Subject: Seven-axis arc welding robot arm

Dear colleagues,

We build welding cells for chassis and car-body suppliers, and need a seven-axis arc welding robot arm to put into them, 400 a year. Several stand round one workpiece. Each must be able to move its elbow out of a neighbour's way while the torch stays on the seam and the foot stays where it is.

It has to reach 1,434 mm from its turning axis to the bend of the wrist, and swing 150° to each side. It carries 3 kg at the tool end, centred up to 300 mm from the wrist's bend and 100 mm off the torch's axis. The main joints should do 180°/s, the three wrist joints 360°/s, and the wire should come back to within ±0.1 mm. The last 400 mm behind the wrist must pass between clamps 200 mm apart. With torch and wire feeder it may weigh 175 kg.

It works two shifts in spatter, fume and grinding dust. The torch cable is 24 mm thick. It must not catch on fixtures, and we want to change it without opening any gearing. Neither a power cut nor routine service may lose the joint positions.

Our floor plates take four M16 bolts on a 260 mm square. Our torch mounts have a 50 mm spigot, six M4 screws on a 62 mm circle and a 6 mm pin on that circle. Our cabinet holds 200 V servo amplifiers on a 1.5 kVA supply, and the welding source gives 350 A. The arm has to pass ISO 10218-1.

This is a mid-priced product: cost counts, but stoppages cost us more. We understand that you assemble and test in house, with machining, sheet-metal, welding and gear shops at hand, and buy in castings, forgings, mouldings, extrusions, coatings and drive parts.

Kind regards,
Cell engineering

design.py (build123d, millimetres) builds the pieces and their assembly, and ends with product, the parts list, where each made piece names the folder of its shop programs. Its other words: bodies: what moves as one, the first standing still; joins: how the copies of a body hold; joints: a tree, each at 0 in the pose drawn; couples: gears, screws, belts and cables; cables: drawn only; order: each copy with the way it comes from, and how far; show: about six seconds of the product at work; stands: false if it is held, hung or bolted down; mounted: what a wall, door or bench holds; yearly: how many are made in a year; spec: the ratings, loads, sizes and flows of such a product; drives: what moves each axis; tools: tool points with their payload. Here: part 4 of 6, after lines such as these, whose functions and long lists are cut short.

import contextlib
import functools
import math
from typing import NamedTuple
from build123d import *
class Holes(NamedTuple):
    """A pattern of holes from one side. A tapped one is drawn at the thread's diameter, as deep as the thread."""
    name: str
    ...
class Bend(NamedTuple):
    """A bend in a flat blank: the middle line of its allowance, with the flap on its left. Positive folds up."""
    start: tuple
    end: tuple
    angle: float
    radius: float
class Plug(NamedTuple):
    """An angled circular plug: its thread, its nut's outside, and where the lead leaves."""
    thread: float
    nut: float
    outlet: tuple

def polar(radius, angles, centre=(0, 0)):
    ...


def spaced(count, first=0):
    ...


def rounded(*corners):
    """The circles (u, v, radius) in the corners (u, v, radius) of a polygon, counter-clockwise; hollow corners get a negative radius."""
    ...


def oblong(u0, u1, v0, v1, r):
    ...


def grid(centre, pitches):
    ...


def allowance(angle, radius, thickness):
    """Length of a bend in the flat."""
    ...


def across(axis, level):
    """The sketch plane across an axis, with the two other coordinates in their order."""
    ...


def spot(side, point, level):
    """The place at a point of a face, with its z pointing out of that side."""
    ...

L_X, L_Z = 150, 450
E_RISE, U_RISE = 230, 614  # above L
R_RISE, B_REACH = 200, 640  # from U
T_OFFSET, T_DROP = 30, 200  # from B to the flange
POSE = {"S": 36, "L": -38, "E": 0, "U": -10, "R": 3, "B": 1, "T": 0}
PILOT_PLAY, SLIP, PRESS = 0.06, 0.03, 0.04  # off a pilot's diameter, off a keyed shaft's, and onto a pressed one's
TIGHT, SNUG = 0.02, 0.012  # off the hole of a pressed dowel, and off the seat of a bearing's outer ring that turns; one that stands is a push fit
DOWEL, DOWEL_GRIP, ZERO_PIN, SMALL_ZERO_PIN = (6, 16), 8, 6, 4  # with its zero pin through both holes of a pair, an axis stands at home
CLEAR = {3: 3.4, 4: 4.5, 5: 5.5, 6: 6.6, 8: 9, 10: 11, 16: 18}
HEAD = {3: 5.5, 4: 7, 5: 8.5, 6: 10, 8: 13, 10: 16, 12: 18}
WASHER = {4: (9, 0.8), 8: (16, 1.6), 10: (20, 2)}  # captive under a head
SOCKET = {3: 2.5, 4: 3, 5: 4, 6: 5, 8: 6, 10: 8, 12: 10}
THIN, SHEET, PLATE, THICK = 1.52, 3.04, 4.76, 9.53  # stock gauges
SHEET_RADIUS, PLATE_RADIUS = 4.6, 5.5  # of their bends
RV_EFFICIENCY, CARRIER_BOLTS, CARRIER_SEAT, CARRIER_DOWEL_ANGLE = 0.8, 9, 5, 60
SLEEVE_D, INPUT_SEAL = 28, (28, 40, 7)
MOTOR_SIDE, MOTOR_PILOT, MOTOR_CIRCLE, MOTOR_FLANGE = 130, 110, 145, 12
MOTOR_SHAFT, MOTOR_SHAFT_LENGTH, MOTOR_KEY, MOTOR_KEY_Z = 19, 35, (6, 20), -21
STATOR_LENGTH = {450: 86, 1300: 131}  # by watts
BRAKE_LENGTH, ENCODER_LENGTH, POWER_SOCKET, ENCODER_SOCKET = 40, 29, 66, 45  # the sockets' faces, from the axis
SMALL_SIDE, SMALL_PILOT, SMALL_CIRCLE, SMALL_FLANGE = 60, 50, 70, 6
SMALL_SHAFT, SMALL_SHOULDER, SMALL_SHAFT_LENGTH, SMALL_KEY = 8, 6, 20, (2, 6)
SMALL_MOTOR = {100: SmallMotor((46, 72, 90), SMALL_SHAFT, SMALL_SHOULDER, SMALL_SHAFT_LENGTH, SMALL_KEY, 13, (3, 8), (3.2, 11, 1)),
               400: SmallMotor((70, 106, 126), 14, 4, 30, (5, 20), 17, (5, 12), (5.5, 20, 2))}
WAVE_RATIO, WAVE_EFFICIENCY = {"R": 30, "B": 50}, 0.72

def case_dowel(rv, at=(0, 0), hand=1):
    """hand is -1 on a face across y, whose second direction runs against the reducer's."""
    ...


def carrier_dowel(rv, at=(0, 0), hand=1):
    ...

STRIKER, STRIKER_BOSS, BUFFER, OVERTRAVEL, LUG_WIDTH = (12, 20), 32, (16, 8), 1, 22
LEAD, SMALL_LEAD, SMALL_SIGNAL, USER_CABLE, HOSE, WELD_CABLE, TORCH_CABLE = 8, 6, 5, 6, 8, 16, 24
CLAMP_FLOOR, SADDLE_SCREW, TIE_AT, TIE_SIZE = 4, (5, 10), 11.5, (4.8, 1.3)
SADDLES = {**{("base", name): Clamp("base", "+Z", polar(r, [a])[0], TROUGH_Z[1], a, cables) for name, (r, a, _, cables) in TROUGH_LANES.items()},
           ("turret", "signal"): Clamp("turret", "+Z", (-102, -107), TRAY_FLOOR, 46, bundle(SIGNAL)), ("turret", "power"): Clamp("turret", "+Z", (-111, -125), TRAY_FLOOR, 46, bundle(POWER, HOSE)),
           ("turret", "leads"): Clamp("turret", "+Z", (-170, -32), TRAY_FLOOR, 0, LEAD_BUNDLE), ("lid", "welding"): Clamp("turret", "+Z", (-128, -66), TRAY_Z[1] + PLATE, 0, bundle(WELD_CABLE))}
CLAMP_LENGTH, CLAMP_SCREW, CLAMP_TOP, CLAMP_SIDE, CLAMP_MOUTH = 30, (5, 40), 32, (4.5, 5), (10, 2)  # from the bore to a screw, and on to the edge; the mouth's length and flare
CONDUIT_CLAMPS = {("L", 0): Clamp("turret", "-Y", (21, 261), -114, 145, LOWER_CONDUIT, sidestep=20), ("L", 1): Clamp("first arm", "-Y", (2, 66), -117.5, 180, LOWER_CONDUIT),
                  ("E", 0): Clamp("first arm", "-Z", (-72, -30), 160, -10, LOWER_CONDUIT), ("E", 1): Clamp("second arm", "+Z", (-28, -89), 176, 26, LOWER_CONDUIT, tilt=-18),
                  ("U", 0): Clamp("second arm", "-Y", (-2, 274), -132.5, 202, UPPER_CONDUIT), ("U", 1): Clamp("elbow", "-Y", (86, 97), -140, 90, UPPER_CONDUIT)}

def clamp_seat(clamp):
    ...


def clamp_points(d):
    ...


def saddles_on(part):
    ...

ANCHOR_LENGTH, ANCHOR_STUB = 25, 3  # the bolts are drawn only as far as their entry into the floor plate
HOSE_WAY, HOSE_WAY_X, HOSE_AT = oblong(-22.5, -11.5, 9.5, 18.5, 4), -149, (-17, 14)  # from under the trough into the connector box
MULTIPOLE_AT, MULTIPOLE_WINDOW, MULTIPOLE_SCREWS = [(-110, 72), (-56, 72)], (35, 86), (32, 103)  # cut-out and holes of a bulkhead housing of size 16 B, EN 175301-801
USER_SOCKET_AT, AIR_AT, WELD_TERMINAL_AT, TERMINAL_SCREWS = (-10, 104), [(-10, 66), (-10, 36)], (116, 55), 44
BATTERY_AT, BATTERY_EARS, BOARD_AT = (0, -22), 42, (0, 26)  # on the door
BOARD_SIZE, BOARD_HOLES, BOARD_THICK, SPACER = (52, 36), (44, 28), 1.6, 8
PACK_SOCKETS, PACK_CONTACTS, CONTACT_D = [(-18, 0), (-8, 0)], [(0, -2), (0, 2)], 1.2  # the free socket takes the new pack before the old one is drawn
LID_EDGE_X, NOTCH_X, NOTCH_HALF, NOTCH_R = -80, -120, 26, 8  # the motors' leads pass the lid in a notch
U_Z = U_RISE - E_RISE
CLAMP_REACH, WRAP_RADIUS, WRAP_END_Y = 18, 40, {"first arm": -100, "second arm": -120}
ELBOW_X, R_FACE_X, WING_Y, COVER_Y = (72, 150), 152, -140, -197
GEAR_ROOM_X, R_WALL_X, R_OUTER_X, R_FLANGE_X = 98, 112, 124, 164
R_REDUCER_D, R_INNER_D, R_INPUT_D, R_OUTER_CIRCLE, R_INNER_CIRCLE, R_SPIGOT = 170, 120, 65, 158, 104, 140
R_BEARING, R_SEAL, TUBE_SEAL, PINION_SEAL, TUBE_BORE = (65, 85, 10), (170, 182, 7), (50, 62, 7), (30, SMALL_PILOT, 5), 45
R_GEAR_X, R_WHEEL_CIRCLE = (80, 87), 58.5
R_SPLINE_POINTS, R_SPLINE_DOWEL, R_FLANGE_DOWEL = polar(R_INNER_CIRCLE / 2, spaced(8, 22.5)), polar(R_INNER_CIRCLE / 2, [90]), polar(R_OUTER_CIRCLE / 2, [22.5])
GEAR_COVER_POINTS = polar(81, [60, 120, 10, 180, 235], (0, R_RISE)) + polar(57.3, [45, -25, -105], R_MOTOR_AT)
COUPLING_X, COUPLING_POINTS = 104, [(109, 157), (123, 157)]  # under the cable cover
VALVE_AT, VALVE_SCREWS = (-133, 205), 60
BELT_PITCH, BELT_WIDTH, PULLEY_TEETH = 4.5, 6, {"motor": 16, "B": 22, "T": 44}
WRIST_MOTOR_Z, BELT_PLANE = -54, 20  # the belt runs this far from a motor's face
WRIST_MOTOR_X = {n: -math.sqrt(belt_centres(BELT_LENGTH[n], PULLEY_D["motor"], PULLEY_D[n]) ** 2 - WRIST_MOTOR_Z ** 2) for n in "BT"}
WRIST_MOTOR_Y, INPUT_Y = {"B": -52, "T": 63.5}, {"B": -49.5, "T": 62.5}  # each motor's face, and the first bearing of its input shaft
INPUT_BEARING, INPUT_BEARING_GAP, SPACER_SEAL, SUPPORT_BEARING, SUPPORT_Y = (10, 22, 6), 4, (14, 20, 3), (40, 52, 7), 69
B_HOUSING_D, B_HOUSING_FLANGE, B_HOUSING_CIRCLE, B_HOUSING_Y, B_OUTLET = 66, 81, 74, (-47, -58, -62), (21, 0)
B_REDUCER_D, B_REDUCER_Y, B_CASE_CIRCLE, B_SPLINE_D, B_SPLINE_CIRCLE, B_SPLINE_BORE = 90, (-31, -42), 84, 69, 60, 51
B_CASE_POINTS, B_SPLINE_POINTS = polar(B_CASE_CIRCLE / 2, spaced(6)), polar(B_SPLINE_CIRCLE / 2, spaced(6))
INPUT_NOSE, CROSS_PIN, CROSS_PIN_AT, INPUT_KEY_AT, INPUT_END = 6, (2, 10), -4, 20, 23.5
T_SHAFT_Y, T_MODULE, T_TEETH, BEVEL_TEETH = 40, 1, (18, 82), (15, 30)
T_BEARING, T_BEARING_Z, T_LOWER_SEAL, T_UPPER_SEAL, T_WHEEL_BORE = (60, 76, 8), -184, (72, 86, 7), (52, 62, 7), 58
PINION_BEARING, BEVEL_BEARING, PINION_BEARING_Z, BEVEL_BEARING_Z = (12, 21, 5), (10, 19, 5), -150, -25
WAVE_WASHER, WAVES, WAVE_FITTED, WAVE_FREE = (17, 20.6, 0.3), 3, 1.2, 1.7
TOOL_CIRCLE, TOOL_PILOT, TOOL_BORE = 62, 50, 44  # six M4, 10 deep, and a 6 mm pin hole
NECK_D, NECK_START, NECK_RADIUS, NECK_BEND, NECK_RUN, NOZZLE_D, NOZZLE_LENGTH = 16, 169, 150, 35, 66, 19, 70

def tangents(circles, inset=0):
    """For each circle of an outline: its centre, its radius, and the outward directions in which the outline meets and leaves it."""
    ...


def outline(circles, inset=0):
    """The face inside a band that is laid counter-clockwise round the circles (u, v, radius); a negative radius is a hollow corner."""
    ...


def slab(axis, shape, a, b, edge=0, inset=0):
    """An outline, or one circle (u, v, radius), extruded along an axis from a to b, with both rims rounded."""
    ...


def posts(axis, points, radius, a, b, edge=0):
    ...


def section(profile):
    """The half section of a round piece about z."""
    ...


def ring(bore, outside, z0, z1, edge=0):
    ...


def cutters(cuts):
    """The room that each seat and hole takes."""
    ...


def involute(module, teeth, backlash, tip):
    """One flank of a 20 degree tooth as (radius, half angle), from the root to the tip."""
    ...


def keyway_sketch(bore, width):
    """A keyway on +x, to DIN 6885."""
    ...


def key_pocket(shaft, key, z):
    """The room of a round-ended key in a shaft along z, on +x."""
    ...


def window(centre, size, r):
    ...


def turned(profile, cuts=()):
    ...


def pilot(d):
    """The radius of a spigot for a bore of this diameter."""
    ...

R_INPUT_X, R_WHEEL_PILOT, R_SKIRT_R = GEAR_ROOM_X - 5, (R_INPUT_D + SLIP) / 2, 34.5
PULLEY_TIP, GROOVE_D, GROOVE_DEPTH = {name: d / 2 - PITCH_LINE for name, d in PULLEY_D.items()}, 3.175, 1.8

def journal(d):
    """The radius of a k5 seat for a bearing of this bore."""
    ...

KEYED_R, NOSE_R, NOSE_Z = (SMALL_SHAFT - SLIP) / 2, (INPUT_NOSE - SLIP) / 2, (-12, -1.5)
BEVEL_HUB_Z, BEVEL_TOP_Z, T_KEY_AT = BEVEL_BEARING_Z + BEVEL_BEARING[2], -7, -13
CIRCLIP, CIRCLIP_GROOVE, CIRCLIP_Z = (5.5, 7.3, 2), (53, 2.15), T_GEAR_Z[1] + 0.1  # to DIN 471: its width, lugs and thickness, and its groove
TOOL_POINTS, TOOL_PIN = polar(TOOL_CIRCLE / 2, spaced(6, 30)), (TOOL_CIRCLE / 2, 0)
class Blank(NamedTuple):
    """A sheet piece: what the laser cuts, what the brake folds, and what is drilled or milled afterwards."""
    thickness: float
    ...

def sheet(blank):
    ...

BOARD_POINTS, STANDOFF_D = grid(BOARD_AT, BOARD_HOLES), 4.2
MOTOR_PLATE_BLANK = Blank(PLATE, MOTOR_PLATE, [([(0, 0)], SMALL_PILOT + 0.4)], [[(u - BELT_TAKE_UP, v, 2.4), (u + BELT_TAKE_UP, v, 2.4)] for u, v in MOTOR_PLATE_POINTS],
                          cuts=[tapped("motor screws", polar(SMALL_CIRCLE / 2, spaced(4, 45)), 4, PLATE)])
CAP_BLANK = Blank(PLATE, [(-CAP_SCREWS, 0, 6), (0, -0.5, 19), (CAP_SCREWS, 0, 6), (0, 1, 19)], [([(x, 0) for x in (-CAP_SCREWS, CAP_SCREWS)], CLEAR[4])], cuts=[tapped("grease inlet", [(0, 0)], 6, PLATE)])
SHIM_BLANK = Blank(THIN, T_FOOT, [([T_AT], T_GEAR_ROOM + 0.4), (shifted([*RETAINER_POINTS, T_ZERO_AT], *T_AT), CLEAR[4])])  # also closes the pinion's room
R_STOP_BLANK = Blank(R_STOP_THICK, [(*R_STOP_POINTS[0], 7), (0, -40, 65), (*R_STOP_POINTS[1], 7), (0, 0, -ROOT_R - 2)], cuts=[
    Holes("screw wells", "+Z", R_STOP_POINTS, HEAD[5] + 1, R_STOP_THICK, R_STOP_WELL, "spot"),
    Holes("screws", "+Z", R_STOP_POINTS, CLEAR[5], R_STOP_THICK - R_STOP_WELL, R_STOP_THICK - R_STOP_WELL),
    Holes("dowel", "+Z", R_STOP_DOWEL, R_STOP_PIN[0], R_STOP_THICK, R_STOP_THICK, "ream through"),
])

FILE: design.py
# under the heads of the R reducer's screws, it holds the outer ring of the input's bearing
BEARING_PLATE_BLANK = Blank(SHEET, (0, 0, R_INNER_CIRCLE / 2 + 7), [([(0, 0)], R_BEARING[1] - 6), (R_SPLINE_POINTS, CLEAR[6])])


def make_r_bearing_plate():
    return sheet(BEARING_PLATE_BLANK)


def make_r_stop():
    return sheet(R_STOP_BLANK)


def make_motor_plate():
    return sheet(MOTOR_PLATE_BLANK)


def make_bevel_cap():
    return sheet(CAP_BLANK)


def make_t_shim():
    return sheet(SHIM_BLANK)


# the wire feeder hangs under this bracket, behind the R bore
BLOCK_SIZE, BLOCK_TOP, BLOCK_BACK, BLOCK_SCREWS, FEED_LINE = (44, 36, 62), R_RISE + 34, 62, 24, -26


def feeder_bracket_blank():
    bend, half = allowance(90, PLATE_RADIUS, PLATE), 22
    start = BLOCK_TOP + PLATE + PLATE_RADIUS
    block = start - bend - (BLOCK_BACK - PLATE - PLATE_RADIUS)
    circles = rounded((-half, block - 22, 5), (half, block - 22, 5), (half, start + 6, 6), (48, 260, 6), (48, 278, 6), (-48, 278, 6), (-48, 260, 6), (-half, start + 6, 6))
    return Blank(PLATE, circles, [(GEAR_COVER_POINTS[:2], CLEAR[4]), ([(0, block + way * BLOCK_SCREWS / 2) for way in (-1, 1)], CLEAR[5])],
                 bends=[Bend((half, start - bend / 2), (-half, start - bend / 2), 90, PLATE_RADIUS)])


def make_feeder_bracket():
    return sheet(feeder_bracket_blank())


# ================================================================ standard parts and bought units
@functools.cache
def screw(d, length):
    tip = min(0.12 * d, 0.6)
    with BuildPart() as part:
        revolve(section([(0, -length), (d / 2, -length, tip), (d / 2, 0), (HEAD[d] / 2, 0), (HEAD[d] / 2, d, 0.09 * d), (0, d)]), Axis.Z)
        with BuildSketch(Plane.XY.offset(d)):
            RegularPolygon(SOCKET[d] / 2, 6, major_radius=False)
        extrude(amount=-0.55 * d, mode=Mode.SUBTRACT)
    return part.part


def washer_screw(d, length):
    """A screw with a captive washer, whose underside is on z = 0."""
    outside, thick = WASHER[d]
    with BuildPart() as part:
        with Locations((0, 0, thick)):
            add(screw(d, length))
        revolve(section([(0, 0), (outside / 2, 0), (outside / 2, thick), (0, thick)]), Axis.Z)
    return part.part


SUNK_HEAD = (11.2, 3.1)


def countersunk_screw(d, length):
    with BuildPart() as part:
        revolve(section([(0, -length), (d / 2, -length, 0.5), (d / 2, -SUNK_HEAD[1]), (SUNK_HEAD[0] / 2, 0), (0, 0)]), Axis.Z)
        with BuildSketch():
            RegularPolygon(1.5, 6, major_radius=False)
        extrude(amount=-2, mode=Mode.SUBTRACT)
    return part.part


def set_screw(d, length):
    with BuildPart() as part:
        revolve(section([(0, -length), (d / 2, -length, min(0.12 * d, 0.6)), (d / 2, 0), (0, 0)]), Axis.Z)
        with BuildSketch():
            RegularPolygon(d / 4, 6, major_radius=False)
        extrude(amount=-0.39 * length, mode=Mode.SUBTRACT)
    return part.part


def hexagon(across_flats, height):
    """A nut's or a bolt head's body, chamfered at both ends."""
    r, corner = across_flats / 2, across_flats / math.sqrt(3)
    drop = (corner - r) * math.tan(math.radians(30))
    with BuildPart() as part:
        with BuildSketch():
            RegularPolygon(r, 6, major_radius=False)
        extrude(amount=height)
        revolve(section([(0, 0), (r - 0.1, 0), (corner + 0.1, drop), (corner + 0.1, height - drop), (r - 0.1, height), (0, height)]), Axis.Z, mode=Mode.INTERSECT)
    return part.part


def anchor_bolt():
    with BuildPart() as part:
        add(hexagon(24, 10))
        revolve(section([(0, -ANCHOR_LENGTH), (8, -ANCHOR_LENGTH, 0.6), (8, 0), (0, 0)]), Axis.Z)
    return part.part


def nut(d):
    flats, height = {5: (8, 4.7), 8: (13, 6.8)}[d]
    with BuildPart() as part:
        add(hexagon(flats, height))
        Cylinder(d / 2, 2 * height, mode=Mode.SUBTRACT)
    return part.part


GREASE_PLUGS = {6: 4.5, 8: 8, 10: 8}


def grease_plug(d):
    """A socket screw plug with a sealing collar."""
    length = GREASE_PLUGS[d]
    with BuildPart() as part:
        revolve(section([(0, -length), (d / 2, -length, 0.5), (d / 2, 0), (d / 2 + 2, 0), (d / 2 + 2, 3, 0.5), (0, 3)]), Axis.Z)
        with BuildSketch(Plane.XY.offset(3)):
            RegularPolygon(d / 4, 6, major_radius=False)
        extrude(amount=-4, mode=Mode.SUBTRACT)
    return part.part


def washer(bore, outside, thick):
    return turned(ring(bore, outside, 0, thick))


def wave_washer():
    """Its crests are drawn a tenth into the bearing and the shoulder that they press on."""
    bore, outside, thick = WAVE_WASHER
    rise, turns = (WAVE_FITTED + 0.2 - thick) / 2, spaced(8 * WAVES)
    rims = [Edge.make_spline([Vector(*point, rise * (1 + math.cos(math.radians(WAVES * turn))) - 0.1) for point, turn in zip(polar(d / 2, turns), turns)], periodic=True) for d in (bore, outside)]
    with BuildPart() as part:
        add(Solid.extrude(Face.make_surface_from_curves(*rims), (0, 0, thick)))
    return part.part


def circlip():
    """Its gap and lugs lie toward +x."""
    (width, lug, thick), r = CIRCLIP, CIRCLIP_GROOVE[0] / 2
    with BuildPart() as part:
        with BuildSketch():
            with Locations((-0.2 * width, 0)):
                Circle(r + 0.8 * width)
            add(outline(oblong(r - 2, r + lug, -8, 8, 2.5)))
            Circle(r, mode=Mode.SUBTRACT)
            add(outline(oblong(0, 2 * r, -1.5, 1.5, 0)), mode=Mode.SUBTRACT)
            with Locations(*[(r + lug / 2, y) for y in (-4.7, 4.7)]):
                Circle(1.25, mode=Mode.SUBTRACT)
        extrude(amount=thick)
    return part.part


def dowel(d, length):
    return turned([(0, 0), (d / 2, 0, 0.1 * d), (d / 2, length, 0.1 * d), (0, length)])


def spring_pin():
    """It lies along x, about its middle."""
    d, length = CROSS_PIN
    with BuildPart() as part:
        add(slab("X", (0, 0, d / 2), -length / 2, length / 2))
        add(slab("X", (0, 0, 0.3 * d), -length / 2, length / 2), mode=Mode.SUBTRACT)
    return part.part


def parallel_key(shaft, key):
    """A key as it lies in a shaft along z."""
    with BuildPart() as part:
        add(key_pocket(shaft, key, 0))
    return part.part


BEARINGS = {INPUT_BEARING: (6900, "BEARING 6900"), BEVEL_BEARING: (6800, "BEARING 6800"), PINION_BEARING: (6801, "BEARING 6801"),
            SUPPORT_BEARING: (6808, "ball bearing 6808-2RS 40x52x7"), R_BEARING: (6813, "ball bearing 6813 65x85x10"),
            T_BEARING: ("RA6008", "crossed-roller bearing RA6008 60x76x8, preloaded (clearance -8 to 0 um), 290 N m static moment")}


def raceway(sizes, play=0):
    """The inner ring's outside with its groove, from z = 0 up; the balls in it hold both rings together."""
    bore, outside, width = sizes
    land, depth = bore / 2 + 0.16 * (outside - bore), 0.05 * (outside - bore)
    return [(land - sunk * depth + play, share * width) for sunk, share in ((0, 0.3), (1, 0.42), (1, 0.58), (0, 0.7))]


def inner_ring(sizes):
    (bore, _, width), groove = sizes, raceway(sizes)
    return turned([(bore / 2, 0), (groove[0][0], 0), *groove, (groove[0][0], width), (bore / 2, width)])


def outer_ring(sizes):
    """With the balls or rollers and their shields, which stand back from the faces."""
    (bore, outside, width), balls = sizes, raceway(sizes, 0.04)
    r0, r1, r2 = balls[0][0], outside / 2 - 0.15 * (outside - bore), outside / 2
    return turned([(r0, 0.3), (r1, 0.3), (r1, 0), (r2, 0, 0.25), (r2, width, 0.25), (r1, width), (r1, width - 0.3), (r0, width - 0.3), *balls[::-1]])


def lip_seal(sizes):
    """Its back is on z = 0 and its lip opens toward +z."""
    shaft, outside, width = sizes
    r0, r1, unit = shaft / 2, outside / 2, width / 7
    return turned([(r0 + unit, 0), (r1, 0, 0.3), (r1, width, 0.3), (r1 - 1.5 * unit, width), (r1 - 1.5 * unit, 1.8 * unit), (r0 + 2.2 * unit, 1.8 * unit), (r0 + 2.2 * unit, 6 * unit),
                   (r0, 6 * unit), (r0, 4.5 * unit), (r0 + unit, 3 * unit)])


O_CORD, O_GROOVE = 2.5, (2, 3.4)


def pilot_ring(rv):
    return rv.pilot - 2 * O_GROOVE[0], O_CORD


def o_ring(bore, cord):
    with BuildPart() as part:
        Torus((bore + cord) / 2, cord / 2)
    return part.part


GROMMET_LIP, GROMMET_WALL = 2, 2


def grommet(hole, thickness, end=None):
    """It lines a hole in a sheet, or a notch as far as its end."""
    with BuildPart() as part:
        add([slab("Z", hole, 0, thickness), *(slab("Z", hole, z, z + GROMMET_LIP, inset=-GROMMET_LIP) for z in (-GROMMET_LIP, thickness))])
        add(slab("Z", hole, -GROMMET_LIP, thickness + GROMMET_LIP, inset=GROMMET_WALL), mode=Mode.SUBTRACT)
        if end:
            split(bisect_by=Plane.YZ.offset(end), keep=Keep.BOTTOM)
    return part.part


def edge_grommet():
    return grommet(oblong(NOTCH_X, 0, -NOTCH_HALF, NOTCH_HALF, NOTCH_R), PLATE, LID_EDGE_X - 3)


def hose_grommet():
    """In the base's coordinates."""
    with BuildPart() as part:
        add(slab("X", HOSE_WAY, HOSE_WAY_X, HOSE_WAY_X + 7, inset=-0.3))
        add(posts("X", [HOSE_AT], 3, HOSE_WAY_X, HOSE_WAY_X + 7), mode=Mode.SUBTRACT)
    return part.part


def clamp_bore(d):
    """The conduit's way along y, with its bell mouths, and the screws' holes."""
    r, half, (length, flare) = d / 2, CLAMP_LENGTH / 2, CLAMP_MOUTH
    with BuildPart() as part:
        with BuildSketch(Plane.XY.offset(CLAMP_FLOOR + r)):
            with BuildLine():
                Polyline((r + flare, half), (0, half), (0, -half), (r + flare, -half))
                waist = Line((r, length - half), (r, half - length))
                for end, way in ((0, -1), (1, 1)):
                    TangentArc(waist @ end, (r + flare, way * half), tangent=(0, way))
            make_face()
        revolve(axis=Axis((0, 0, CLAMP_FLOOR + r), (0, 1, 0)))
        add(posts("Z", clamp_points(d), CLEAR[CLAMP_SCREW[0]] / 2, 0, CLAMP_TOP))
    return part.part


def conduit_clamp(d):
    with BuildPart() as part:
        add(slab("Z", window((0, 0), (d + 2 * sum(CLAMP_SIDE), CLAMP_LENGTH), 4), 0, CLAMP_FLOOR + d / 2))
        add(clamp_bore(d), mode=Mode.SUBTRACT)
    return part.part


def conduit_cap(d):
    split_z, half = CLAMP_FLOOR + d / 2, CLAMP_LENGTH / 2
    with BuildPart() as part:
        add(slab("Y", (0, split_z, split_z), -half, half))
        split(bisect_by=Plane.XY.offset(split_z), keep=Keep.TOP)
        add(posts("Z", clamp_points(d), HEAD[CLAMP_SCREW[0]] / 2 + 0.25, CLAMP_TOP, 2 * split_z), mode=Mode.SUBTRACT)
        add(slab("Z", window((0, 0), (d + 2 * sum(CLAMP_SIDE), CLAMP_LENGTH), 4), split_z, CLAMP_TOP))
        add(clamp_bore(d), mode=Mode.SUBTRACT)
    return part.part


TONGUE = oblong(-4, 4, 2, CLAMP_FLOOR, 0.9)


def cable_saddle():
    """The cable runs along y, over the screw and both tongues."""
    bore, sink, end = CLEAR[SADDLE_SCREW[0]] / 2, SUNK_HEAD[0] / 2, TIE_AT + TIE_SIZE[0] / 2 + 1
    with BuildPart() as part:
        add([slab("Z", window((0, 0), (13, 16), 2), 0, CLAMP_FLOOR), slab("Y", TONGUE, -end, end)])
        revolve(section([(0, 0), (bore, 0), (bore, CLAMP_FLOOR - sink + bore), (sink, CLAMP_FLOOR), (0, CLAMP_FLOOR)]), Axis.Z, mode=Mode.SUBTRACT)
    return part.part


def tie_name(cables):
    """By the height of its bundle."""
    return f"Cable tie {round(max(v + r for _, v, r in cables))}"


def tie(loop):
    """A strap along y round these circles, with its head on top."""
    (width, thick), top = TIE_SIZE, max(v + r for _, v, r in loop) + 0.1
    with BuildPart() as part:
        add([slab("Y", loop, -width / 2, width / 2, inset=-thick), slab("Z", window((0, 0), (6, 7), 1), top, top + 5)])
        add(slab("Y", loop, -width, width), mode=Mode.SUBTRACT)
    return part.part


def cable_tie(part, name):
    """It is drawn tight round a saddle's tongue, and a little into the cables."""
    cables = [(u, CLAMP_FLOOR + v, r - 0.1) for u, v, r in SADDLES[part, name].holds]
    return tie([*(circle for circle in TONGUE if circle[1] < CLAMP_FLOOR - 1), *cables, *cables[:len(cables) == 3]])


def bumper():
    return turned([(0, -8), (3, -8, 0.5), (3, 0), (BUFFER[0] / 2, 0), (BUFFER[0] / 2, BUFFER[1], 1.5), (0, BUFFER[1])])


def standoff():
    return turned(ring(3, STANDOFF_D, 0, SPACER + 2))


# ---------------------------------------------------------------- cycloidal reducers: z from the case's mounting face toward the motor
# Discs, crankshafts, pins and main bearings are drawn as one with the case or the carrier, and no teeth are drawn
def reducer_name(rv):
    return f"two-stage cycloidal reducer, size {rv.size}, {rv.ratio + 1}:1, {rv.rated} N m, with main bearings, output seal and input gear"


def planet_z(rv):
    return 3 - rv.step, 10 - rv.step


def reducer_case(rv):
    """Pin ring with the outer races of the main bearings and the output seal. It is open behind, so that grease reaches the spur gears."""
    bore, groove = rv.carrier / 2 + 0.05, -rv.step / 2
    r, half = pilot(rv.pilot), O_GROOVE[1] / 2
    floor = rv.pilot / 2 - O_GROOVE[0]
    profile = [(bore, -rv.step), (r, -rv.step, 1), (r, groove - half), (floor, groove - half), (floor, groove + half), (r, groove + half), (r, 0), (rv.flange / 2, 0, 0.5),
               (rv.flange / 2, rv.step, 0.5), (r, rv.step), (r, rv.top, 1), (bore, rv.top)]
    holes = Holes("case screws", "+Z", polar(rv.case_circle / 2, spaced(rv.case_holes)), CLEAR[rv.case_screw], rv.step, rv.step)
    holes = holes._replace(points=[point for point in holes.points if math.dist(point, case_dowel(rv)[0]) > 1])
    return turned(profile, [holes, Holes("dowel", "+Z", case_dowel(rv), rv.dowel[0] - TIGHT, rv.step, rv.step)])


def carrier_holes(rv):
    return Holes("bolts", "+Z", polar(rv.bolt_circle / 2, spaced(CARRIER_BOLTS)), rv.bolt, rv.face, 2 * rv.bolt, "tap")


def dowel_hole(points, side, level, tight=TIGHT):
    return Holes("dowel", side, points, DOWEL[0] - tight, level, DOWEL_GRIP, "ream")


def reducer_carrier(rv):
    """Carrier with the cycloid discs and crankshafts inside it, and the three spur gears that the input gear turns; grease passes through its bore."""
    low, high = planet_z(rv)
    planet = (rv.carrier / 2 - 10) / 2
    with BuildPart() as part:
        revolve(section([(9.5, high + 1), (pilot(rv.carrier), high + 1, 1), (pilot(rv.carrier), rv.face, 1), (SLEEVE_D / 2 + 1.5, rv.face), (SLEEVE_D / 2 + 1.5, rv.face - 14), (9.5, rv.face - 14)]), Axis.Z)
        add(posts("Z", polar(planet + 7.5, spaced(3, 30)), planet, low, high) + posts("Z", polar(planet + 7.5, spaced(3, 30)), 7, low - 1, high + 2))
        add(cutters([carrier_holes(rv), dowel_hole(carrier_dowel(rv), "+Z", rv.face)]), mode=Mode.SUBTRACT)
    return part.part


def input_gear(rv, motor):
    """Its sleeve is keyed on the motor's shaft and runs in the lip seal."""
    low, high = planet_z(rv)
    mouth, floor, neck = motor - 8, motor - MOTOR_SHAFT_LENGTH, rv.face - 11
    with BuildPart() as part:
        revolve(section([(2.75, low), (7, low, 0.5), (7, high + 1), (8, high + 2), (8, neck), (SLEEVE_D / 2, neck, 1), (SLEEVE_D / 2, mouth, 0.5), (MOTOR_SHAFT / 2, mouth, 0.5),
                         (MOTOR_SHAFT / 2, floor), (2.75, floor)]), Axis.Z)
        extrude(across("Z", floor + 1) * keyway_sketch(MOTOR_SHAFT, MOTOR_KEY[0]), MOTOR_SHAFT_LENGTH, mode=Mode.SUBTRACT)
    return part.part


# ---------------------------------------------------------------- servo motors: the flange is on z = 0, the shaft points to -z, the sockets to +x
def motor_name(watts):
    frame, rated, top = (SMALL_SIDE, 3000, 5000) if watts in SMALL_MOTOR else (MOTOR_SIDE, 1500, 3000)
    return f"AC servo motor {watts} W 200 V, {rated} rpm rated and {top} at most, {frame} frame, with 24 V spring brake and absolute encoder"


def octagon(flats, corner):
    half, cut = flats / 2, corner / math.sqrt(2) - flats / 2
    return rounded(*[(x * a, y * b, 2) for x, y, pairs in ((1, 1, 0), (-1, 1, 1), (-1, -1, 0), (1, -1, 1)) for a, b in (((half, cut), (cut, half))[::1 - 2 * pairs])])


LARGE_PLUG, SMALL_PLUG, PLUG_GRIP = Plug(17, 23, (26, 0, 20)), Plug(12, 15, (14, 0, 15)), 7
SMALL_SOCKETS, SOCKET_STEP = [(-8, -9), (-8, 9)], 8  # power and signals, on a step in the small encoder's end
MOTOR_END_HOLE = Holes("end screw", "-Z", [(0, 0)], 5, -MOTOR_SHAFT_LENGTH, 18, "tap")


def power_socket_z(watts):
    return STATOR_LENGTH[watts] - 20


def socket_stub(face, z):
    return slab("X", (0, z, LARGE_PLUG.thread / 2), face - 2, face + PLUG_GRIP)


def motor_stator(watts):
    length = STATOR_LENGTH[watts]
    with BuildPart() as part:
        add(slab("Z", window((0, 0), (MOTOR_SIDE, MOTOR_SIDE), 22), 0, MOTOR_FLANGE))
        add(slab("Z", octagon(124, 127), MOTOR_FLANGE, length))
        for turn in spaced(8)[1:]:  # cooling grooves
            with Locations(Rot(0, 0, turn)):
                with Locations(*[(62, y, (MOTOR_FLANGE + length) / 2) for y in (-21, -7, 7, 21)]):
                    Box(7, 5, length - MOTOR_FLANGE - 12, mode=Mode.SUBTRACT)
        revolve(section([(0, -5), (pilot(MOTOR_PILOT), -5, 0.5), (pilot(MOTOR_PILOT), 0), (0, 0)]), Axis.Z)
        add([slab("X", window((0, power_socket_z(watts)), (30, 30), 4), 58, POWER_SOCKET), socket_stub(POWER_SOCKET, power_socket_z(watts))])
        revolve(section([(0, -6), (12.55, -6), (12.55, 16), (48, 16), (48, 26), (32, 26), (32, length - 20), (48, length - 20), (48, length - 10), (12.55, length - 10), (12.55, length), (0, length)]),
                Axis.Z, mode=Mode.SUBTRACT)  # bore and winding heads
        with PolarLocations(MOTOR_CIRCLE / 2, 4, 45):
            Cylinder(CLEAR[8] / 2, 2 * MOTOR_FLANGE, mode=Mode.SUBTRACT)
    return part.part


def motor_rotor(watts):
    """Shaft, magnet drum, brake disc and code disc."""
    length, r = STATOR_LENGTH[watts], (MOTOR_SHAFT - SLIP) / 2
    code = length + BRAKE_LENGTH + 8
    with BuildPart() as part:
        revolve(section([(0, -MOTOR_SHAFT_LENGTH), (r, -MOTOR_SHAFT_LENGTH, 0.5), (r, -6), (12.5, -6), (12.5, 27), (31.3, 27), (31.3, length - 21), (12.5, length - 21), (12.5, length + 6), (42, length + 6),
                         (42, length + 10), (6, length + 10), (6, code), (24, code), (24, code + 2), (0, code + 2)]), Axis.Z)
        add(key_pocket(MOTOR_SHAFT, MOTOR_KEY, MOTOR_KEY_Z), mode=Mode.SUBTRACT)
        add(cutters([MOTOR_END_HOLE]), mode=Mode.SUBTRACT)
    return part.part


def motor_brake():
    """The finned housing with the brake's coil and armature, from the stator's end."""
    with BuildPart() as part:
        revolve(section([(44, 0), (63, 0, 1), (63, 28, 2), (50, 28), (50, BRAKE_LENGTH, 1.5), (6.5, BRAKE_LENGTH), (6.5, 10.3), (44, 10.3)]), Axis.Z)
        with Locations((0, 0, 17)), PolarLocations(63, 36):
            Box(18, 5, 24, mode=Mode.SUBTRACT)
    return part.part


def motor_encoder():
    with BuildPart() as part:
        revolve(section([(30, 0), (44, 0), (44, 6), (42, 7), (41, ENCODER_LENGTH, 3), (0, ENCODER_LENGTH), (0, 12), (30, 12)]), Axis.Z)
        add([slab("X", window((0, 15), (26, 24), 4), 32, ENCODER_SOCKET), socket_stub(ENCODER_SOCKET, 15)])
    return part.part


def motor_plug(kind):
    """Its coupling nut stands on z = 0."""
    (reach, _, height), r = kind.outlet, kind.thread / 2
    body, collar = r + 0.5, 0.65 * height
    with BuildPart() as part:
        revolve(section([(r, 0), (kind.nut / 2, 0, 0.5), (kind.nut / 2, collar, 0.6), (body, collar), (body, height + body, body / 3), (0, height + body), (0, PLUG_GRIP + 1), (r, PLUG_GRIP + 1)]), Axis.Z)
        add(slab("X", (0, height, r - 2), 0, reach, 1))
    return part.part


def small_motor_body(z0, z1):
    """The square body with a notch for a screw in each corner."""
    with BuildPart() as part:
        add(slab("Z", window((0, 0), (SMALL_SIDE, SMALL_SIDE), 4), z0, z1))
        with Locations((0, 0, (z0 + z1) / 2)), PolarLocations(SMALL_CIRCLE / 2 + 3, 4, 45):
            Cylinder(7.5, z1 - z0, mode=Mode.SUBTRACT)
    return part.part


def small_stator(watts):
    end, bore = SMALL_MOTOR[watts].stack[0], SMALL_MOTOR[watts].shaft / 2 + 1.05
    with BuildPart() as part:
        add([slab("Z", window((0, 0), (SMALL_SIDE, SMALL_SIDE), 8), 0, SMALL_FLANGE), small_motor_body(SMALL_FLANGE, end)])
        revolve(section([(0, -3), (pilot(SMALL_PILOT), -3, 0.5), (pilot(SMALL_PILOT), 0), (0, 0)]), Axis.Z)
        revolve(section([(0, -4), (bore, -4), (bore, 10), (23, 10), (23, 15), (15, 15), (15, end - 12), (23, end - 12), (23, end - 7), (bore, end - 7), (bore, end), (0, end)]), Axis.Z, mode=Mode.SUBTRACT)
        with PolarLocations(SMALL_CIRCLE / 2, 4, 45):
            Cylinder(CLEAR[4] / 2, 2 * SMALL_FLANGE, mode=Mode.SUBTRACT)
    return part.part


def small_end_hole(watts):
    motor = SMALL_MOTOR[watts]
    return Holes("end screw", "-Z", [(0, 0)], motor.end_screw[0], -motor.length, motor.end_screw[1], "tap")


def small_rotor(watts):
    motor = SMALL_MOTOR[watts]
    end, code, r, collar = motor.stack[0], motor.stack[1] + 4, (motor.shaft - SLIP) / 2, motor.shaft / 2 + 1
    with BuildPart() as part:
        revolve(section([(0, -motor.length), (r, -motor.length, 0.3), (r, -motor.shoulder), (collar, -motor.shoulder), (collar, 16), (14.5, 16), (14.5, end - 13), (collar, end - 13), (collar, end + 3),
                         (20, end + 3), (20, end + 6), (3, end + 6), (3, code), (15, code), (15, code + 1.5), (0, code + 1.5)]), Axis.Z)
        add(key_pocket(motor.shaft, motor.key, -motor.key_at), mode=Mode.SUBTRACT)
        add(cutters([small_end_hole(watts)]), mode=Mode.SUBTRACT)
    return part.part


def small_brake(watts):
    z0, z1 = SMALL_MOTOR[watts].stack[:2]
    with BuildPart() as part:
        add(small_motor_body(z0 + 1, z1))
        add(slab("Z", (0, 0, 28), z0, z0 + 2))
        revolve(section([(0, z0), (22, z0), (22, z0 + 6.3), (3.5, z0 + 6.3), (3.5, z1), (0, z1)]), Axis.Z, mode=Mode.SUBTRACT)
    return part.part


def small_encoder(watts):
    z0, z1 = SMALL_MOTOR[watts].stack[1:]
    with BuildPart() as part:
        revolve(section([(20, z0), (28, z0), (28, z1, 2), (0, z1), (0, z0 + 8), (20, z0 + 8)]), Axis.Z)
        add(slab("Z", oblong(-30, 2, -30, 30, 0), z1 - SOCKET_STEP, z1), mode=Mode.SUBTRACT)
        add(posts("Z", SMALL_SOCKETS, SMALL_PLUG.thread / 2, z1 - SOCKET_STEP, z1 - SOCKET_STEP + PLUG_GRIP))
    return part.part


# ---------------------------------------------------------------- strain wave reducers
R_REDUCER = f"large-bore strain wave reducer, {WAVE_RATIO['R']}:1, 54 N m, with crossed-roller bearing"
B_REDUCER = f"strain wave reducer, size 20, flat, {WAVE_RATIO['B']}:1, 17 N m, with crossed-roller bearing"
R_SPLINE_HOLES = Holes("screws", "-Z", R_SPLINE_POINTS, 6, R_WALL_X, 15, "tap")
R_WAVE_HOLES = Holes("screws", "-Z", polar(R_WHEEL_CIRCLE / 2, spaced(6)), 3, R_INPUT_X, 9, "tap")
B_SPLINE_HOLES = Holes("screws", "-Z", B_SPLINE_POINTS, 3, B_HOUSING_Y[0], 8, "tap")


def r_circular_spline():
    """Along the elbow's x, as are the next two. Its bore passes the wave generator's cam, and its dowel is a push fit, as a press would load the reducer's rollers."""
    return turned([(46, R_WALL_X), (pilot(R_INNER_D), R_WALL_X, 0.5), (pilot(R_INNER_D), R_OUTER_X + 4), (66, R_OUTER_X + 4), (66, 150), (47.2, 150), (47.2, 132), (46, 132)],
                  [R_SPLINE_HOLES, dowel_hole(R_SPLINE_DOWEL, "-Z", R_WALL_X, 0)])


def r_flexspline():
    """The flexspline's hat with the outer race and the output face."""
    face = R_FLANGE_X
    profile = [(61, R_OUTER_X), (R_REDUCER_D / 2, R_OUTER_X, 1), (R_REDUCER_D / 2, face, 0.5), (pilot(R_SPIGOT), face), (pilot(R_SPIGOT), face + 2, 0.4), (TUBE_SEAL[0] / 2 + 0.1, face + 2),
               (TUBE_SEAL[0] / 2 + 0.1, face - 4), (46, face - 4), (46, 134), (47, 134), (47, 152), (66.05, 152), (66.05, R_OUTER_X + 3.5), (61, R_OUTER_X + 3.5)]
    return turned(profile, [Holes("screws", "+Z", polar(R_OUTER_CIRCLE / 2, spaced(8)), CLEAR[5], face, face - R_OUTER_X), dowel_hole(R_FLANGE_DOWEL, "+Z", face)])


def r_wave_generator():
    r, shoulder = journal(R_INPUT_D), GEAR_ROOM_X + R_BEARING[2]
    return turned([(26, R_INPUT_X), (r, R_INPUT_X, 0.5), (r, shoulder), (35, shoulder), (35, 135), (45.7, 135), (45.7, 149), (30, 149), (30, 158), (26, 158)], [R_WAVE_HOLES])


def b_flexspline():
    """Along the wrist's y, as is the next."""
    inner, outer = B_REDUCER_Y
    cup, race = B_SPLINE_BORE / 2 - 0.2, B_SPLINE_D / 2 + 0.05
    profile = [(14, inner), (14, inner - 1.5), (cup - 0.5, inner - 1.5), (cup - 0.5, -45), (cup, -45), (cup, inner - 3), (race, inner - 3), (race, outer), (pilot(B_REDUCER_D), outer), (pilot(B_REDUCER_D), inner, 0.5)]
    return turned(profile, [Holes("screws", "-Z", B_CASE_POINTS, CLEAR[3], outer, inner - outer)])


def b_circular_spline():
    return turned(ring(B_SPLINE_BORE, B_SPLINE_D, B_HOUSING_Y[0], B_REDUCER_Y[0] - 4, 0.3), [B_SPLINE_HOLES])


def cross_hole():
    return slab("X", (0, CROSS_PIN_AT, CROSS_PIN[0] / 2), -6.5, 6.5)


def b_wave_generator():
    """On the nose of an input shaft, as is the next."""
    cam = B_SPLINE_BORE / 2 - 1
    with BuildPart() as part:
        revolve(section([(INPUT_NOSE / 2, NOSE_Z[1]), (6, NOSE_Z[1]), (6, -6), (cam, -6), (cam, -13, 0.5), (INPUT_NOSE / 2, -13)]), Axis.Z)
        add([cross_hole(), *posts("Z", polar(13, spaced(4, 45)), 3, -13, -6)], mode=Mode.SUBTRACT)  # grease passes the four holes
    return part.part


# ---------------------------------------------------------------- bevel gears: a lapped pair, shimmed to 0.02 of play
BEVEL_FACE, BEVEL_BACKLASH, BEVEL_SHIM = 5, 0.01, (8, 14, 0.3)


def bevel_gear(teeth, mate, hub_r, hub_end, bore, front):
    """A straight bevel gear that lies toward +z of its cone's apex, with a tooth on +x."""
    cone = math.atan2(teeth, mate)
    distance, back = T_MODULE * teeth / 2 / math.sin(cone), T_MODULE * teeth / 2 / math.cos(cone)

    def point(height, share=1):
        return (distance * math.sin(cone) + height * math.cos(cone)) * share, (distance * math.cos(cone) - height * math.sin(cone)) * share

    flank = involute(T_MODULE, teeth / math.cos(cone), BEVEL_BACKLASH, back + 0.9 * T_MODULE)
    star = []
    for k in range(teeth):
        for way, side in ((-1, flank), (1, flank[::-1])):
            for radius, half in side:
                r, z = point(radius - back)
                turn = math.tau * k / teeth + way * half / math.cos(cone)
                star.append(Vector(r / z * math.cos(turn), r / z * math.sin(turn), 1))
    toe, heel = 1 - BEVEL_FACE / distance, point(-2 * T_MODULE)
    blank = [(bore / 2, front), (point(-1.6, toe)[0], front), point(1.1, toe), point(1.1), heel, (hub_r, heel[1]), (hub_r, hub_end), (bore / 2, hub_end)]
    with BuildPart() as part:
        loft([Face(Wire.make_polygon([p * z for p in star])) for z in (2, hub_end + 1)], ruled=True)
        revolve(section(blank), Axis.Z, mode=Mode.INTERSECT)
    return part.part


def bevel_pinion():
    apex = T_SHAFT_Y - INPUT_Y["T"]
    with BuildPart() as part:
        with Locations((0, 0, apex)):
            add(bevel_gear(*BEVEL_TEETH, 5.6, NOSE_Z[1] - apex, INPUT_NOSE, NOSE_Z[0] - apex + 0.3))
        add(cross_hole(), mode=Mode.SUBTRACT)
    return part.part


def bevel_wheel():
    with BuildPart() as part:
        add(bevel_gear(*BEVEL_TEETH[::-1], 6.4, -BEVEL_HUB_Z - BEVEL_SHIM[2], SMALL_SHAFT, -BEVEL_TOP_Z))
        extrude(keyway_sketch(SMALL_SHAFT, SMALL_KEY[0]), 30, mode=Mode.SUBTRACT)
    return part.part

def belt(axis):
    """In the forearm's x and z, about its middle plane; the teeth are drawn on the free runs."""
    circles = [(WRIST_MOTOR_X[axis], WRIST_MOTOR_Z, PULLEY_TIP["motor"]), (0, 0, PULLEY_TIP[axis])]
    ends = tangents(circles)
    with BuildSketch() as band:
        add(outline(circles, -1.1))
        add(outline(circles, -0.02), mode=Mode.SUBTRACT)
        for (a, ra, _, way), (b, rb, *_) in (ends, ends[::-1]):
            out = Vector(math.cos(way), math.sin(way))
            start, run = a + out * ra, b + out * rb - a - out * ra
            with Locations(*[Location(start + run.normalized() * (BELT_PITCH * k), math.degrees(way)) for k in range(4, int(run.length / BELT_PITCH) - 3)]):
                Polygon((0.3, -1.3), (0.3, 1.3), (-1.3, 0.8), (-1.3, -0.8), align=None)
    with BuildPart() as part:
        extrude(band.sketch, BELT_WIDTH / 2, both=True)
    return part.part


# ---------------------------------------------------------------- electrical fittings: each stands on z = 0
def multipole(columns, rows, pin, side):
    with BuildPart() as part:
        add(slab("Z", window((0, 0), (43, 113), 4), 0, 4))
        add(slab("Z", window((0, 0), (36, 93), 5), -0, 24))
        add(slab("Z", window((0, 0), (32, 84), 3), -16, 0))
        add(slab("Z", window((0, 0), (29, 85), 3), 12, 24), mode=Mode.SUBTRACT)
        add([slab("X", (y, 15, 2.5), way * 16, way * 21) for y in (-24, 24) for way in (-1, 1)])  # studs for the locking levers
        with BuildSketch(Plane.XY.offset(12)):
            with GridLocations(24 / columns, 54 / rows, columns, rows):
                Circle(pin / 2)
        extrude(amount=8)
        add(posts("Z", [(side * 10, y) for y in (-38.75, 38.75)], 2, 12, 23))  # coding pins, which meet before the contacts
        add(posts("Z", grid((0, 0), MULTIPOLE_SCREWS), CLEAR[4] / 2, 0, 4), mode=Mode.SUBTRACT)
    return part.part


def panel_fitting(thread, flats, height, bore, passage=0):
    with BuildPart() as part:
        with BuildSketch():
            RegularPolygon(flats / 2, 6, major_radius=False)
        extrude(amount=6)
        revolve(section([(0, -10), (thread / 2, -10, 0.8), (thread / 2, height, 0.8), (0, height)]), Axis.Z)
        add(slab("Z", (0, 0, bore / 2), 3, height), mode=Mode.SUBTRACT)
        if passage:
            add(slab("Z", (0, 0, passage / 2), -10, 3), mode=Mode.SUBTRACT)
    return part.part


def weld_terminal():
    with BuildPart() as part:
        add(slab("Z", window((0, 0), (34, 56), 5), 0, 5))
        add(slab("Z", window((0, 0), (30, 32), 4), 0, 18))
        add(slab("Z", (0, 0, 11), -18, 0))
        add(slab("X", oblong(-12, 12, 16, 42, 3), -2.5, 2.5))
        add([slab("X", (0, 31, 4.5), -3, 3), *posts("Z", [(0, way * TERMINAL_SCREWS / 2) for way in (-1, 1)], CLEAR[4] / 2, 0, 5)], mode=Mode.SUBTRACT)
    return part.part


def battery():
    with BuildPart() as part:
        add(slab("Z", window((0, 0), (54, 32), 4), 0, 17, 2))
        add(slab("Z", [(0, way * BATTERY_EARS / 2, 4) for way in (-1, 1)], 0, 2))
        add(posts("Z", [(0, way * BATTERY_EARS / 2) for way in (-1, 1)], CLEAR[3] / 2, 0, 2), mode=Mode.SUBTRACT)
    return part.part


def battery_socket():
    """It stands on the board, and its two contacts are pressed into that."""
    with BuildPart() as part:
        add(slab("Z", window((0, 0), (6, 9), 0.5), 0, 6.4))
        add(slab("Z", window((0, 0), (4, 7), 0.5), 1, 7), mode=Mode.SUBTRACT)
        add(posts("Z", PACK_CONTACTS, CONTACT_D / 2, -BOARD_THICK, 6.4))
    return part.part


CLAMP_EAR, CLAMP_BAND, CABLE_SLEEVE = 2.4, (18, 1.2), (22, 52)  # the band's width and thickness; the sleeve's outside and length
CLAMPED_AT = (-CLAMP_REACH, CABLE_SLEEVE[0] / 2 + CLAMP_BAND[1])


def cable_clamp():
    """The cable runs along y, beside the screw."""
    r, half = CABLE_SLEEVE[0] / 2, CLAMP_BAND[0] / 2
    with BuildPart() as part:
        add(slab("Y", (*CLAMPED_AT, r + CLAMP_BAND[1]), -half, half))
        add(slab("Z", rounded((-CLAMP_REACH, -half, 0), (7, -half, 6), (7, half, 6), (-CLAMP_REACH, half, 0)), 0, CLAMP_EAR))
        add([slab("Y", (*CLAMPED_AT, r - 0.2), -half, half), slab("Z", (0, 0, CLEAR[5] / 2), 0, CLAMP_EAR)], mode=Mode.SUBTRACT)
    return part.part


def cable_sleeve():
    """It pads the welding cable in its clamp."""
    outside, length = CABLE_SLEEVE
    return turned(ring(WELD_CABLE, outside, -length / 2, length / 2, 0.8))


def gas_valve():
    screws = [(1, way * VALVE_SCREWS / 2) for way in (-1, 1)]
    with BuildPart() as part:
        add([slab("Z", oblong(-6, 8, -36, 36, 4), 0, 4), slab("Z", oblong(-5, 5, -20, 20, 2), 3, 6), slab("Z", oblong(-54, 6, -20, 22, 5), 4.5, 44, 2)])
        add(slab("Y", (-40, 30, 16), 20, 52, 4))  # coil
        add([slab("Y", (-46, 26, 11), -66, -18, 5), slab("Z", (-46, -56, 8), -8, 26, 2)])  # outlet elbow
        add(posts("Z", screws, CLEAR[4] / 2, 0, 4), mode=Mode.SUBTRACT)
    return part.part


def harness_coupling():
    """In the elbow's coordinates; the cables plug into its rear face."""
    with BuildPart() as part:
        add([slab("Y", oblong(COUPLING_X, COUPLING_X + 24, 88, 152, 3), WING_Y - 48, WING_Y - 1.5, 1), slab("Y", oblong(COUPLING_X + 0.5, COUPLING_X + 23.5, 120, 162, 3), WING_Y - 4, WING_Y)])
        add(posts("Y", COUPLING_POINTS, CLEAR[4] / 2, WING_Y - 4, WING_Y), mode=Mode.SUBTRACT)
    return part.part


BLOCK_HOLES = Holes("screws", "+Z", [(way * BLOCK_SCREWS / 2, 0) for way in (-1, 1)], 5, 0, 9, "tap")


def wire_feeder():
    """Drives the wire, and takes welding current and gas into the torch cable; it hangs from z = 0."""
    with BuildPart() as part:
        add(slab("Z", window((0, 0), BLOCK_SIZE[:2], 4), -BLOCK_SIZE[2], 0))
        add([slab("X", (0, FEED_LINE, 14), 0, BLOCK_SIZE[0] / 2 + 10, 1), slab("X", (0, FEED_LINE, 6), -BLOCK_SIZE[0] / 2 - 10, 0, 1)])  # outlet and inlet
        add([slab("Y", (2, -36, 28), -44, -10, 2), slab("Y", (2, -36, 25), -110, -40, 5)])  # gearbox and motor
        add(cutters([BLOCK_HOLES]), mode=Mode.SUBTRACT)
    return part.part


# ---------------------------------------------------------------- torch: z = 0 is the tool flange's face
TORCH = "air-cooled MIG robot torch neck, 350 A, with nut, insulator, diffuser, contact tip and nozzle"
MOUNT_R, MOUNT_END, NOSE_D, NUT_Z, NUT_THREAD = 35, -70, 34, (-119, -152), 30
MOUNT_FLANGE, BAND_Z, SWITCH_LID = 8, (-69, -61), oblong(-10, 10, -55, -15, 2)
MOUNT = "insulated torch mount for a hollow wrist, 350 A, with collision switch"
SLEEVE_R, SLEEVE_Z, SOCKET_Z = (10, 12.5), (-24, -135), (-50, -138)  # the sleeve keeps the welding current from the housing and the wrist


def torch_mount():
    """Housing of the collision switch."""
    with BuildPart() as part:
        revolve(section([(15, 4), (pilot(TOOL_PILOT), 4, 0.5), (pilot(TOOL_PILOT), 0), (MOUNT_R + 1, 0), (MOUNT_R + 1, -MOUNT_FLANGE), (MOUNT_R, -MOUNT_FLANGE), (MOUNT_R, MOUNT_END, 1), (24, MOUNT_END),
                         (NOSE_D / 2, -100), (NOSE_D / 2, NUT_Z[0]), (NUT_THREAD / 2, NUT_Z[0]), (NUT_THREAD / 2, SLEEVE_Z[1], 0.8), (SLEEVE_R[1], SLEEVE_Z[1]), (SLEEVE_R[1], SOCKET_Z[0]), (15, SOCKET_Z[0])]), Axis.Z)
        for turn in spaced(6, 30):
            with Locations(Rot(0, 0, turn)):
                add(slab("Z", [(TOOL_CIRCLE / 2, 0, 4.2), (MOUNT_R + 4, 0, 4.2)], MOUNT_END - 1, -MOUNT_FLANGE), mode=Mode.SUBTRACT)
        with Locations(Rot(0, 0, -60)):  # the seam round the switch's lid
            add(slab("X", SWITCH_LID, MOUNT_R - 3, MOUNT_R + 1) - slab("X", SWITCH_LID, 0, MOUNT_R + 2, inset=0.8), mode=Mode.SUBTRACT)
        add(posts("Z", TOOL_POINTS, CLEAR[4] / 2, -MOUNT_FLANGE, 0) + posts("Z", [TOOL_PIN], 3.03, -6, 0), mode=Mode.SUBTRACT)
    return part.part


def torch_sleeve():
    (inner, outer), (top, end) = SLEEVE_R, SLEEVE_Z
    return turned([(13, top), (15, top), (15, SOCKET_Z[0]), (outer, SOCKET_Z[0]), (outer, end), (14, end), (14, SOCKET_Z[1]), (inner, SOCKET_Z[1]), (inner, SOCKET_Z[0] - 2), (11, SOCKET_Z[0] - 2), (11, SOCKET_Z[0] + 1), (13, SOCKET_Z[0] + 1)])


def torch_socket():
    """Takes current, gas and wire from the cable into the neck."""
    (top, end), r = SOCKET_Z, SLEEVE_R[0]
    return turned([(3, top + 1), (11, top + 1), (11, top - 2), (r, top - 2), (r, end), (NECK_D / 2 + 0.03, end), (NECK_D / 2 + 0.03, -108), (3, -108)])


def torch_boot():
    folds, top, end = 4, BAND_Z[1] + 2, NUT_Z[0] + 0.5
    outer, inner = [(MOUNT_R + 2, top), (MOUNT_R + 2, MOUNT_END - 3)], [(MOUNT_R - 0.2, top), (MOUNT_R - 0.2, MOUNT_END - 2)]
    for k in range(folds):
        r, z = MOUNT_R + 1 - 3.8 * k, MOUNT_END - 8 - 9.5 * k
        outer += [(r - 3, z + 2), (r, z - 1.5), (r - 0.5, z - 4)]
        inner += [(r - 5.5, z + 2), (r - 3, z - 2.5)]
    return turned(outer + [(20, end + 4), (20, end), (NOSE_D / 2, end), (NOSE_D / 2, end + 5)] + inner[::-1])


def boot_band():
    with BuildPart() as part:
        revolve(section(ring(2 * MOUNT_R + 3.5, 2 * MOUNT_R + 5.6, *BAND_Z)), Axis.Z)
        add(slab("X", (-MOUNT_R - 6, sum(BAND_Z) / 2, 3.8), -9, 9, 1))
    return part.part


def neck_nut():
    with BuildPart() as part:
        revolve(section([(NUT_THREAD / 2, NUT_Z[0] - 1), (20, NUT_Z[0] - 1, 1), (20, NUT_Z[1], 2), (NECK_D / 2 + 0.2, NUT_Z[1]), (NECK_D / 2 + 0.2, -143), (NUT_THREAD / 2, -143)]), Axis.Z)
        with Locations((0, 0, sum(NUT_Z) / 2)), PolarLocations(21.5, 12):
            Cylinder(2.5, NUT_Z[0] - NUT_Z[1], mode=Mode.SUBTRACT)
    return part.part


NECK_KNEE = Location((-NECK_RADIUS, 0, -NECK_START)) * Rot(0, NECK_BEND, 0) * Pos(NECK_RADIUS, 0, 0)
NECK_END = NECK_KNEE * Pos(0, 0, -NECK_RUN)
INSULATOR = 14


def torch_neck():
    bore = Circle(NECK_D / 2) - Circle(3)
    with BuildPart() as part:
        extrude(Pos(0, 0, -NECK_START) * bore, NECK_START - 109)
        revolve(Pos(0, 0, -NECK_START) * bore, Axis((-NECK_RADIUS, 0, -NECK_START), (0, 1, 0)), NECK_BEND)
        extrude(NECK_END * bore, NECK_RUN)
        revolve(section(ring(NECK_D - 1, 24, -143, -138)), Axis.Z)
    return part.part


def torch_insulator():
    """From the neck's end, as are the next three."""
    return turned([(3, 0), (NOZZLE_D / 2 - 0.5, 0, 0.5), (NOZZLE_D / 2 - 0.5, -INSULATOR), (7.5, -INSULATOR), (7.5, -INSULATOR - 10), (3, -INSULATOR - 10)],
                  [Holes("set screw's socket", "-Y", [(0, -INSULATOR / 2)], 3, -NOZZLE_D / 2, 2.5, "spot")])


def torch_diffuser():
    top = -INSULATOR - 10
    with BuildPart() as part:
        revolve(section([(3, top), (5.5, top), (5.5, top - 26, 1.5), (3, top - 26)]), Axis.Z)
        add([slab(axis, (0, top - 10, 1), -6, 6) for axis in "XY"], mode=Mode.SUBTRACT)
    return part.part


def contact_tip():
    top, end = -INSULATOR - 28, -INSULATOR - NOZZLE_LENGTH - 6
    return turned([(0.6, top), (3, top), (3, top - 8), (4, top - 8), (4, end + 12), (1.8, end), (0.6, end)])


def torch_nozzle():
    r, end = NOZZLE_D / 2, -INSULATOR - NOZZLE_LENGTH
    return turned([(7.5, -INSULATOR), (r, -INSULATOR, 0.5), (r, end, 0.8), (7.5, end)])


CHAIN = {"S": ("base", "turret", (0, 0, 0), (0, 0, 1)), "L": ("turret", "first arm", (L_X, 0, L_Z), (0, 1, 0)), "E": ("first arm", "second arm", (0, 0, E_RISE), (0, 0, 1)),
         "U": ("second arm", "elbow", (0, 0, U_Z), (0, -1, 0)), "R": ("elbow", "forearm", (B_REACH, 0, R_RISE), (1, 0, 0)), "B": ("forearm", "wrist", (0, 0, 0), (0, -1, 0)),
         "T": ("wrist", "flange", (T_OFFSET, 0, 0), (0, 0, -1))}
FRAME = {"base": Pos(0, 0, ANCHOR_STUB) * Rot(0, 0, -90)}
for _axis, (_on, _moves, _at, _way) in CHAIN.items():
    FRAME[_moves] = FRAME[_on] * Pos(_at) * Location((0, 0, 0), _way, POSE[_axis])
PAINTED, WASHERED, SUNK = "Painted screw", "Washer screw", "Countersunk screw"
UP, DOWN, FLIP = (0, 0, 1), (0, 0, -1), Rot(180, 0, 0)
BEHIND = Location(Plane((0, 0, 0), x_dir=(0, -1, 0), z_dir=(-1, 0, 0)))


def world(frame, point=(0, 0, 0)):
    return [round(v, 4) for v in (frame * Pos(*point)).position]


def heading(frame, way=UP):
    return [round(v, 7) for v in ((frame * Pos(*way)).position - frame.position).normalized()]


def on(link, side, point=(0, 0), level=0):
    return FRAME[link] * spot(side, point, level)


def lifted(frame, z):
    return frame * Pos(0, 0, z)


def pattern(frame, points, z=0, under=False):
    return [frame * Pos(*point, z) * Rot(180 * under, 0, 0) for point in points]


def meshing(towards, angle, teeth, mate):
    """The turn of a gear with mate teeth, which lies in a direction from one that stands at angle."""
    return towards + 180 + 180 / mate - (angle - towards) * teeth / mate


# ================================================================ where each copy sits, in the order in which they go together
PLACES, BODIES, SCREWS, DOWELS, O_RINGS = {}, {link: [] for link in FRAME}, {}, {}, {}
ORDER, BENCH, JOINS, JOINTS, COUPLES, MOTORS = [], [], [], [], [], {}


def copy_of(name, body, place):
    PLACES.setdefault(name, []).append(place)
    BODIES.setdefault(body, []).append(f"{name}-{len(PLACES[name])}")
    return BODIES[body][-1]


def step(names, frame, way, travel, **how):
    steps = BENCH[-1] if BENCH else ORDER
    straight = steps and not {"path", "in_place"} & how.keys()
    steps.append({"put": names, **({"from": heading(frame, way), "travel": travel} if straight else {}), **how})
    return names


def put(name, body, place, way=UP, travel=300, press=None, **how):
    """One copy, which comes from a way in its own frame; press names the copy that it is pressed into."""
    new, = step([copy_of(name, body, place)], place, way, travel, **how)
    if press:
        JOINS.append([new, press, "press"])
    return new


def put_all(name, body, places, way=UP, travel=300, **how):
    return step([copy_of(name, body, place) for place in places], places[0], way, travel, **how)


def put_unit(*parts, way=UP, travel=300):
    """The parts (name, body, place) of one bought unit."""
    return step([copy_of(*part) for part in parts], parts[0][2], way, travel)


def screws(d, length, body, places, kind="Screw", **how):
    name = f"{kind} M{d}x{length}"
    SCREWS[name] = (d, length, kind)
    return put_all(name, body, places, **how)


def put_ring(sizes, body, place, way=UP):
    name = "O-ring {}x{}".format(*sizes)
    O_RINGS[name] = sizes
    put(name, body, place, way)


def put_dowel(sizes, body, place, press, way=UP):
    name = "Dowel {}x{}".format(*sizes)
    DOWELS[name] = sizes
    put(name, body, place, way, press=press)


def flush_plug(body, mouth, travel=20):
    """Where the mill leaves no seat for a collar, a headless plug seals in its thread"""
    put("Flush plug", body, lifted(mouth, -0.2), travel=travel)


def clamp_place(clamp):
    return FRAME[clamp.link] * clamp_seat(clamp)


def fit_saddles(part):
    for clamp in saddles_on(part):
        place = clamp_place(clamp)
        saddle = put("Cable saddle", clamp.link, place)
        screws(*SADDLE_SCREW, clamp.link, [lifted(place, CLAMP_FLOOR)], SUNK)
        JOINS.extend([put(tie_name(clamp.holds), clamp.link, place * Pos(0, way * TIE_AT), in_place="tied"), saddle, "tie"] for way in (-1, 1))


def fit_stops(link, strikers=(), buffers=()):
    if strikers:
        screws(*STRIKER, link, strikers, PAINTED)
    for seat in buffers:
        put("Stop buffer", link, FRAME[link] * seat, travel=20)


def fit_clamps(link):
    """The harness is laid into the cradles before their caps go on. E's clamps have little room over them, so their pieces come in from the side."""
    def moves(*legs):
        return {"path": [[length * v for v in way] for length, way in legs if length]}

    for key, clamp in CONDUIT_CLAMPS.items():
        if clamp.link == link:
            place = clamp_place(clamp)
            room, side = {("E", 0): (44, heading(place, (0, -1, 0))), ("E", 1): (60, heading(FRAME[link], (-1, 0, 0)))}.get(key, (120, None))
            beside = (120 if side else 0, side)
            for half in ("clamp", "cap"):
                put(f"Conduit {half} {clamp.holds}", link, place, **moves((clamp.sidestep, heading(place, (0, 1, 0))), (0.6 * room, heading(place)), beside))
            screws(*CLAMP_SCREW, link, pattern(place, clamp_points(clamp.holds), CLAMP_TOP), **moves((room, heading(place)), beside))


@contextlib.contextmanager
def aside(name, frame, way=UP, travel=400):
    """What is put inside is built on the bench, and then comes in as one."""
    BENCH.append([])
    yield
    ORDER.append({"group": name, "steps": BENCH.pop()})
    step(["@" + name], frame, way, travel)


def bearing(number, place, turning, standing, way=UP, outer_turns=False):
    """The ring that turns is pressed into its seat, given as body and copy; the other is a push fit on the standing body."""
    inner, outer = (standing, turning[0]) if outer_turns else (turning[0], standing)
    rings = put_unit((f"Bearing {number} inner ring", inner, place), (f"Bearing {number} outer ring", outer, place), way=way)
    JOINS.append([rings[outer_turns], turning[1], "press"])


def spindle(name, link, frame, way=UP):
    JOINTS.append({"name": name, "type": "hinge", "on": link, "moves": name, "at": world(frame), "axis": heading(frame, way)})


def key_path(frame):
    """A key is lifted out of its seat, and then away along the shaft."""
    return [[3.2 * v for v in heading(frame, (1, 0, 0))], [100 * v for v in heading(frame)]]
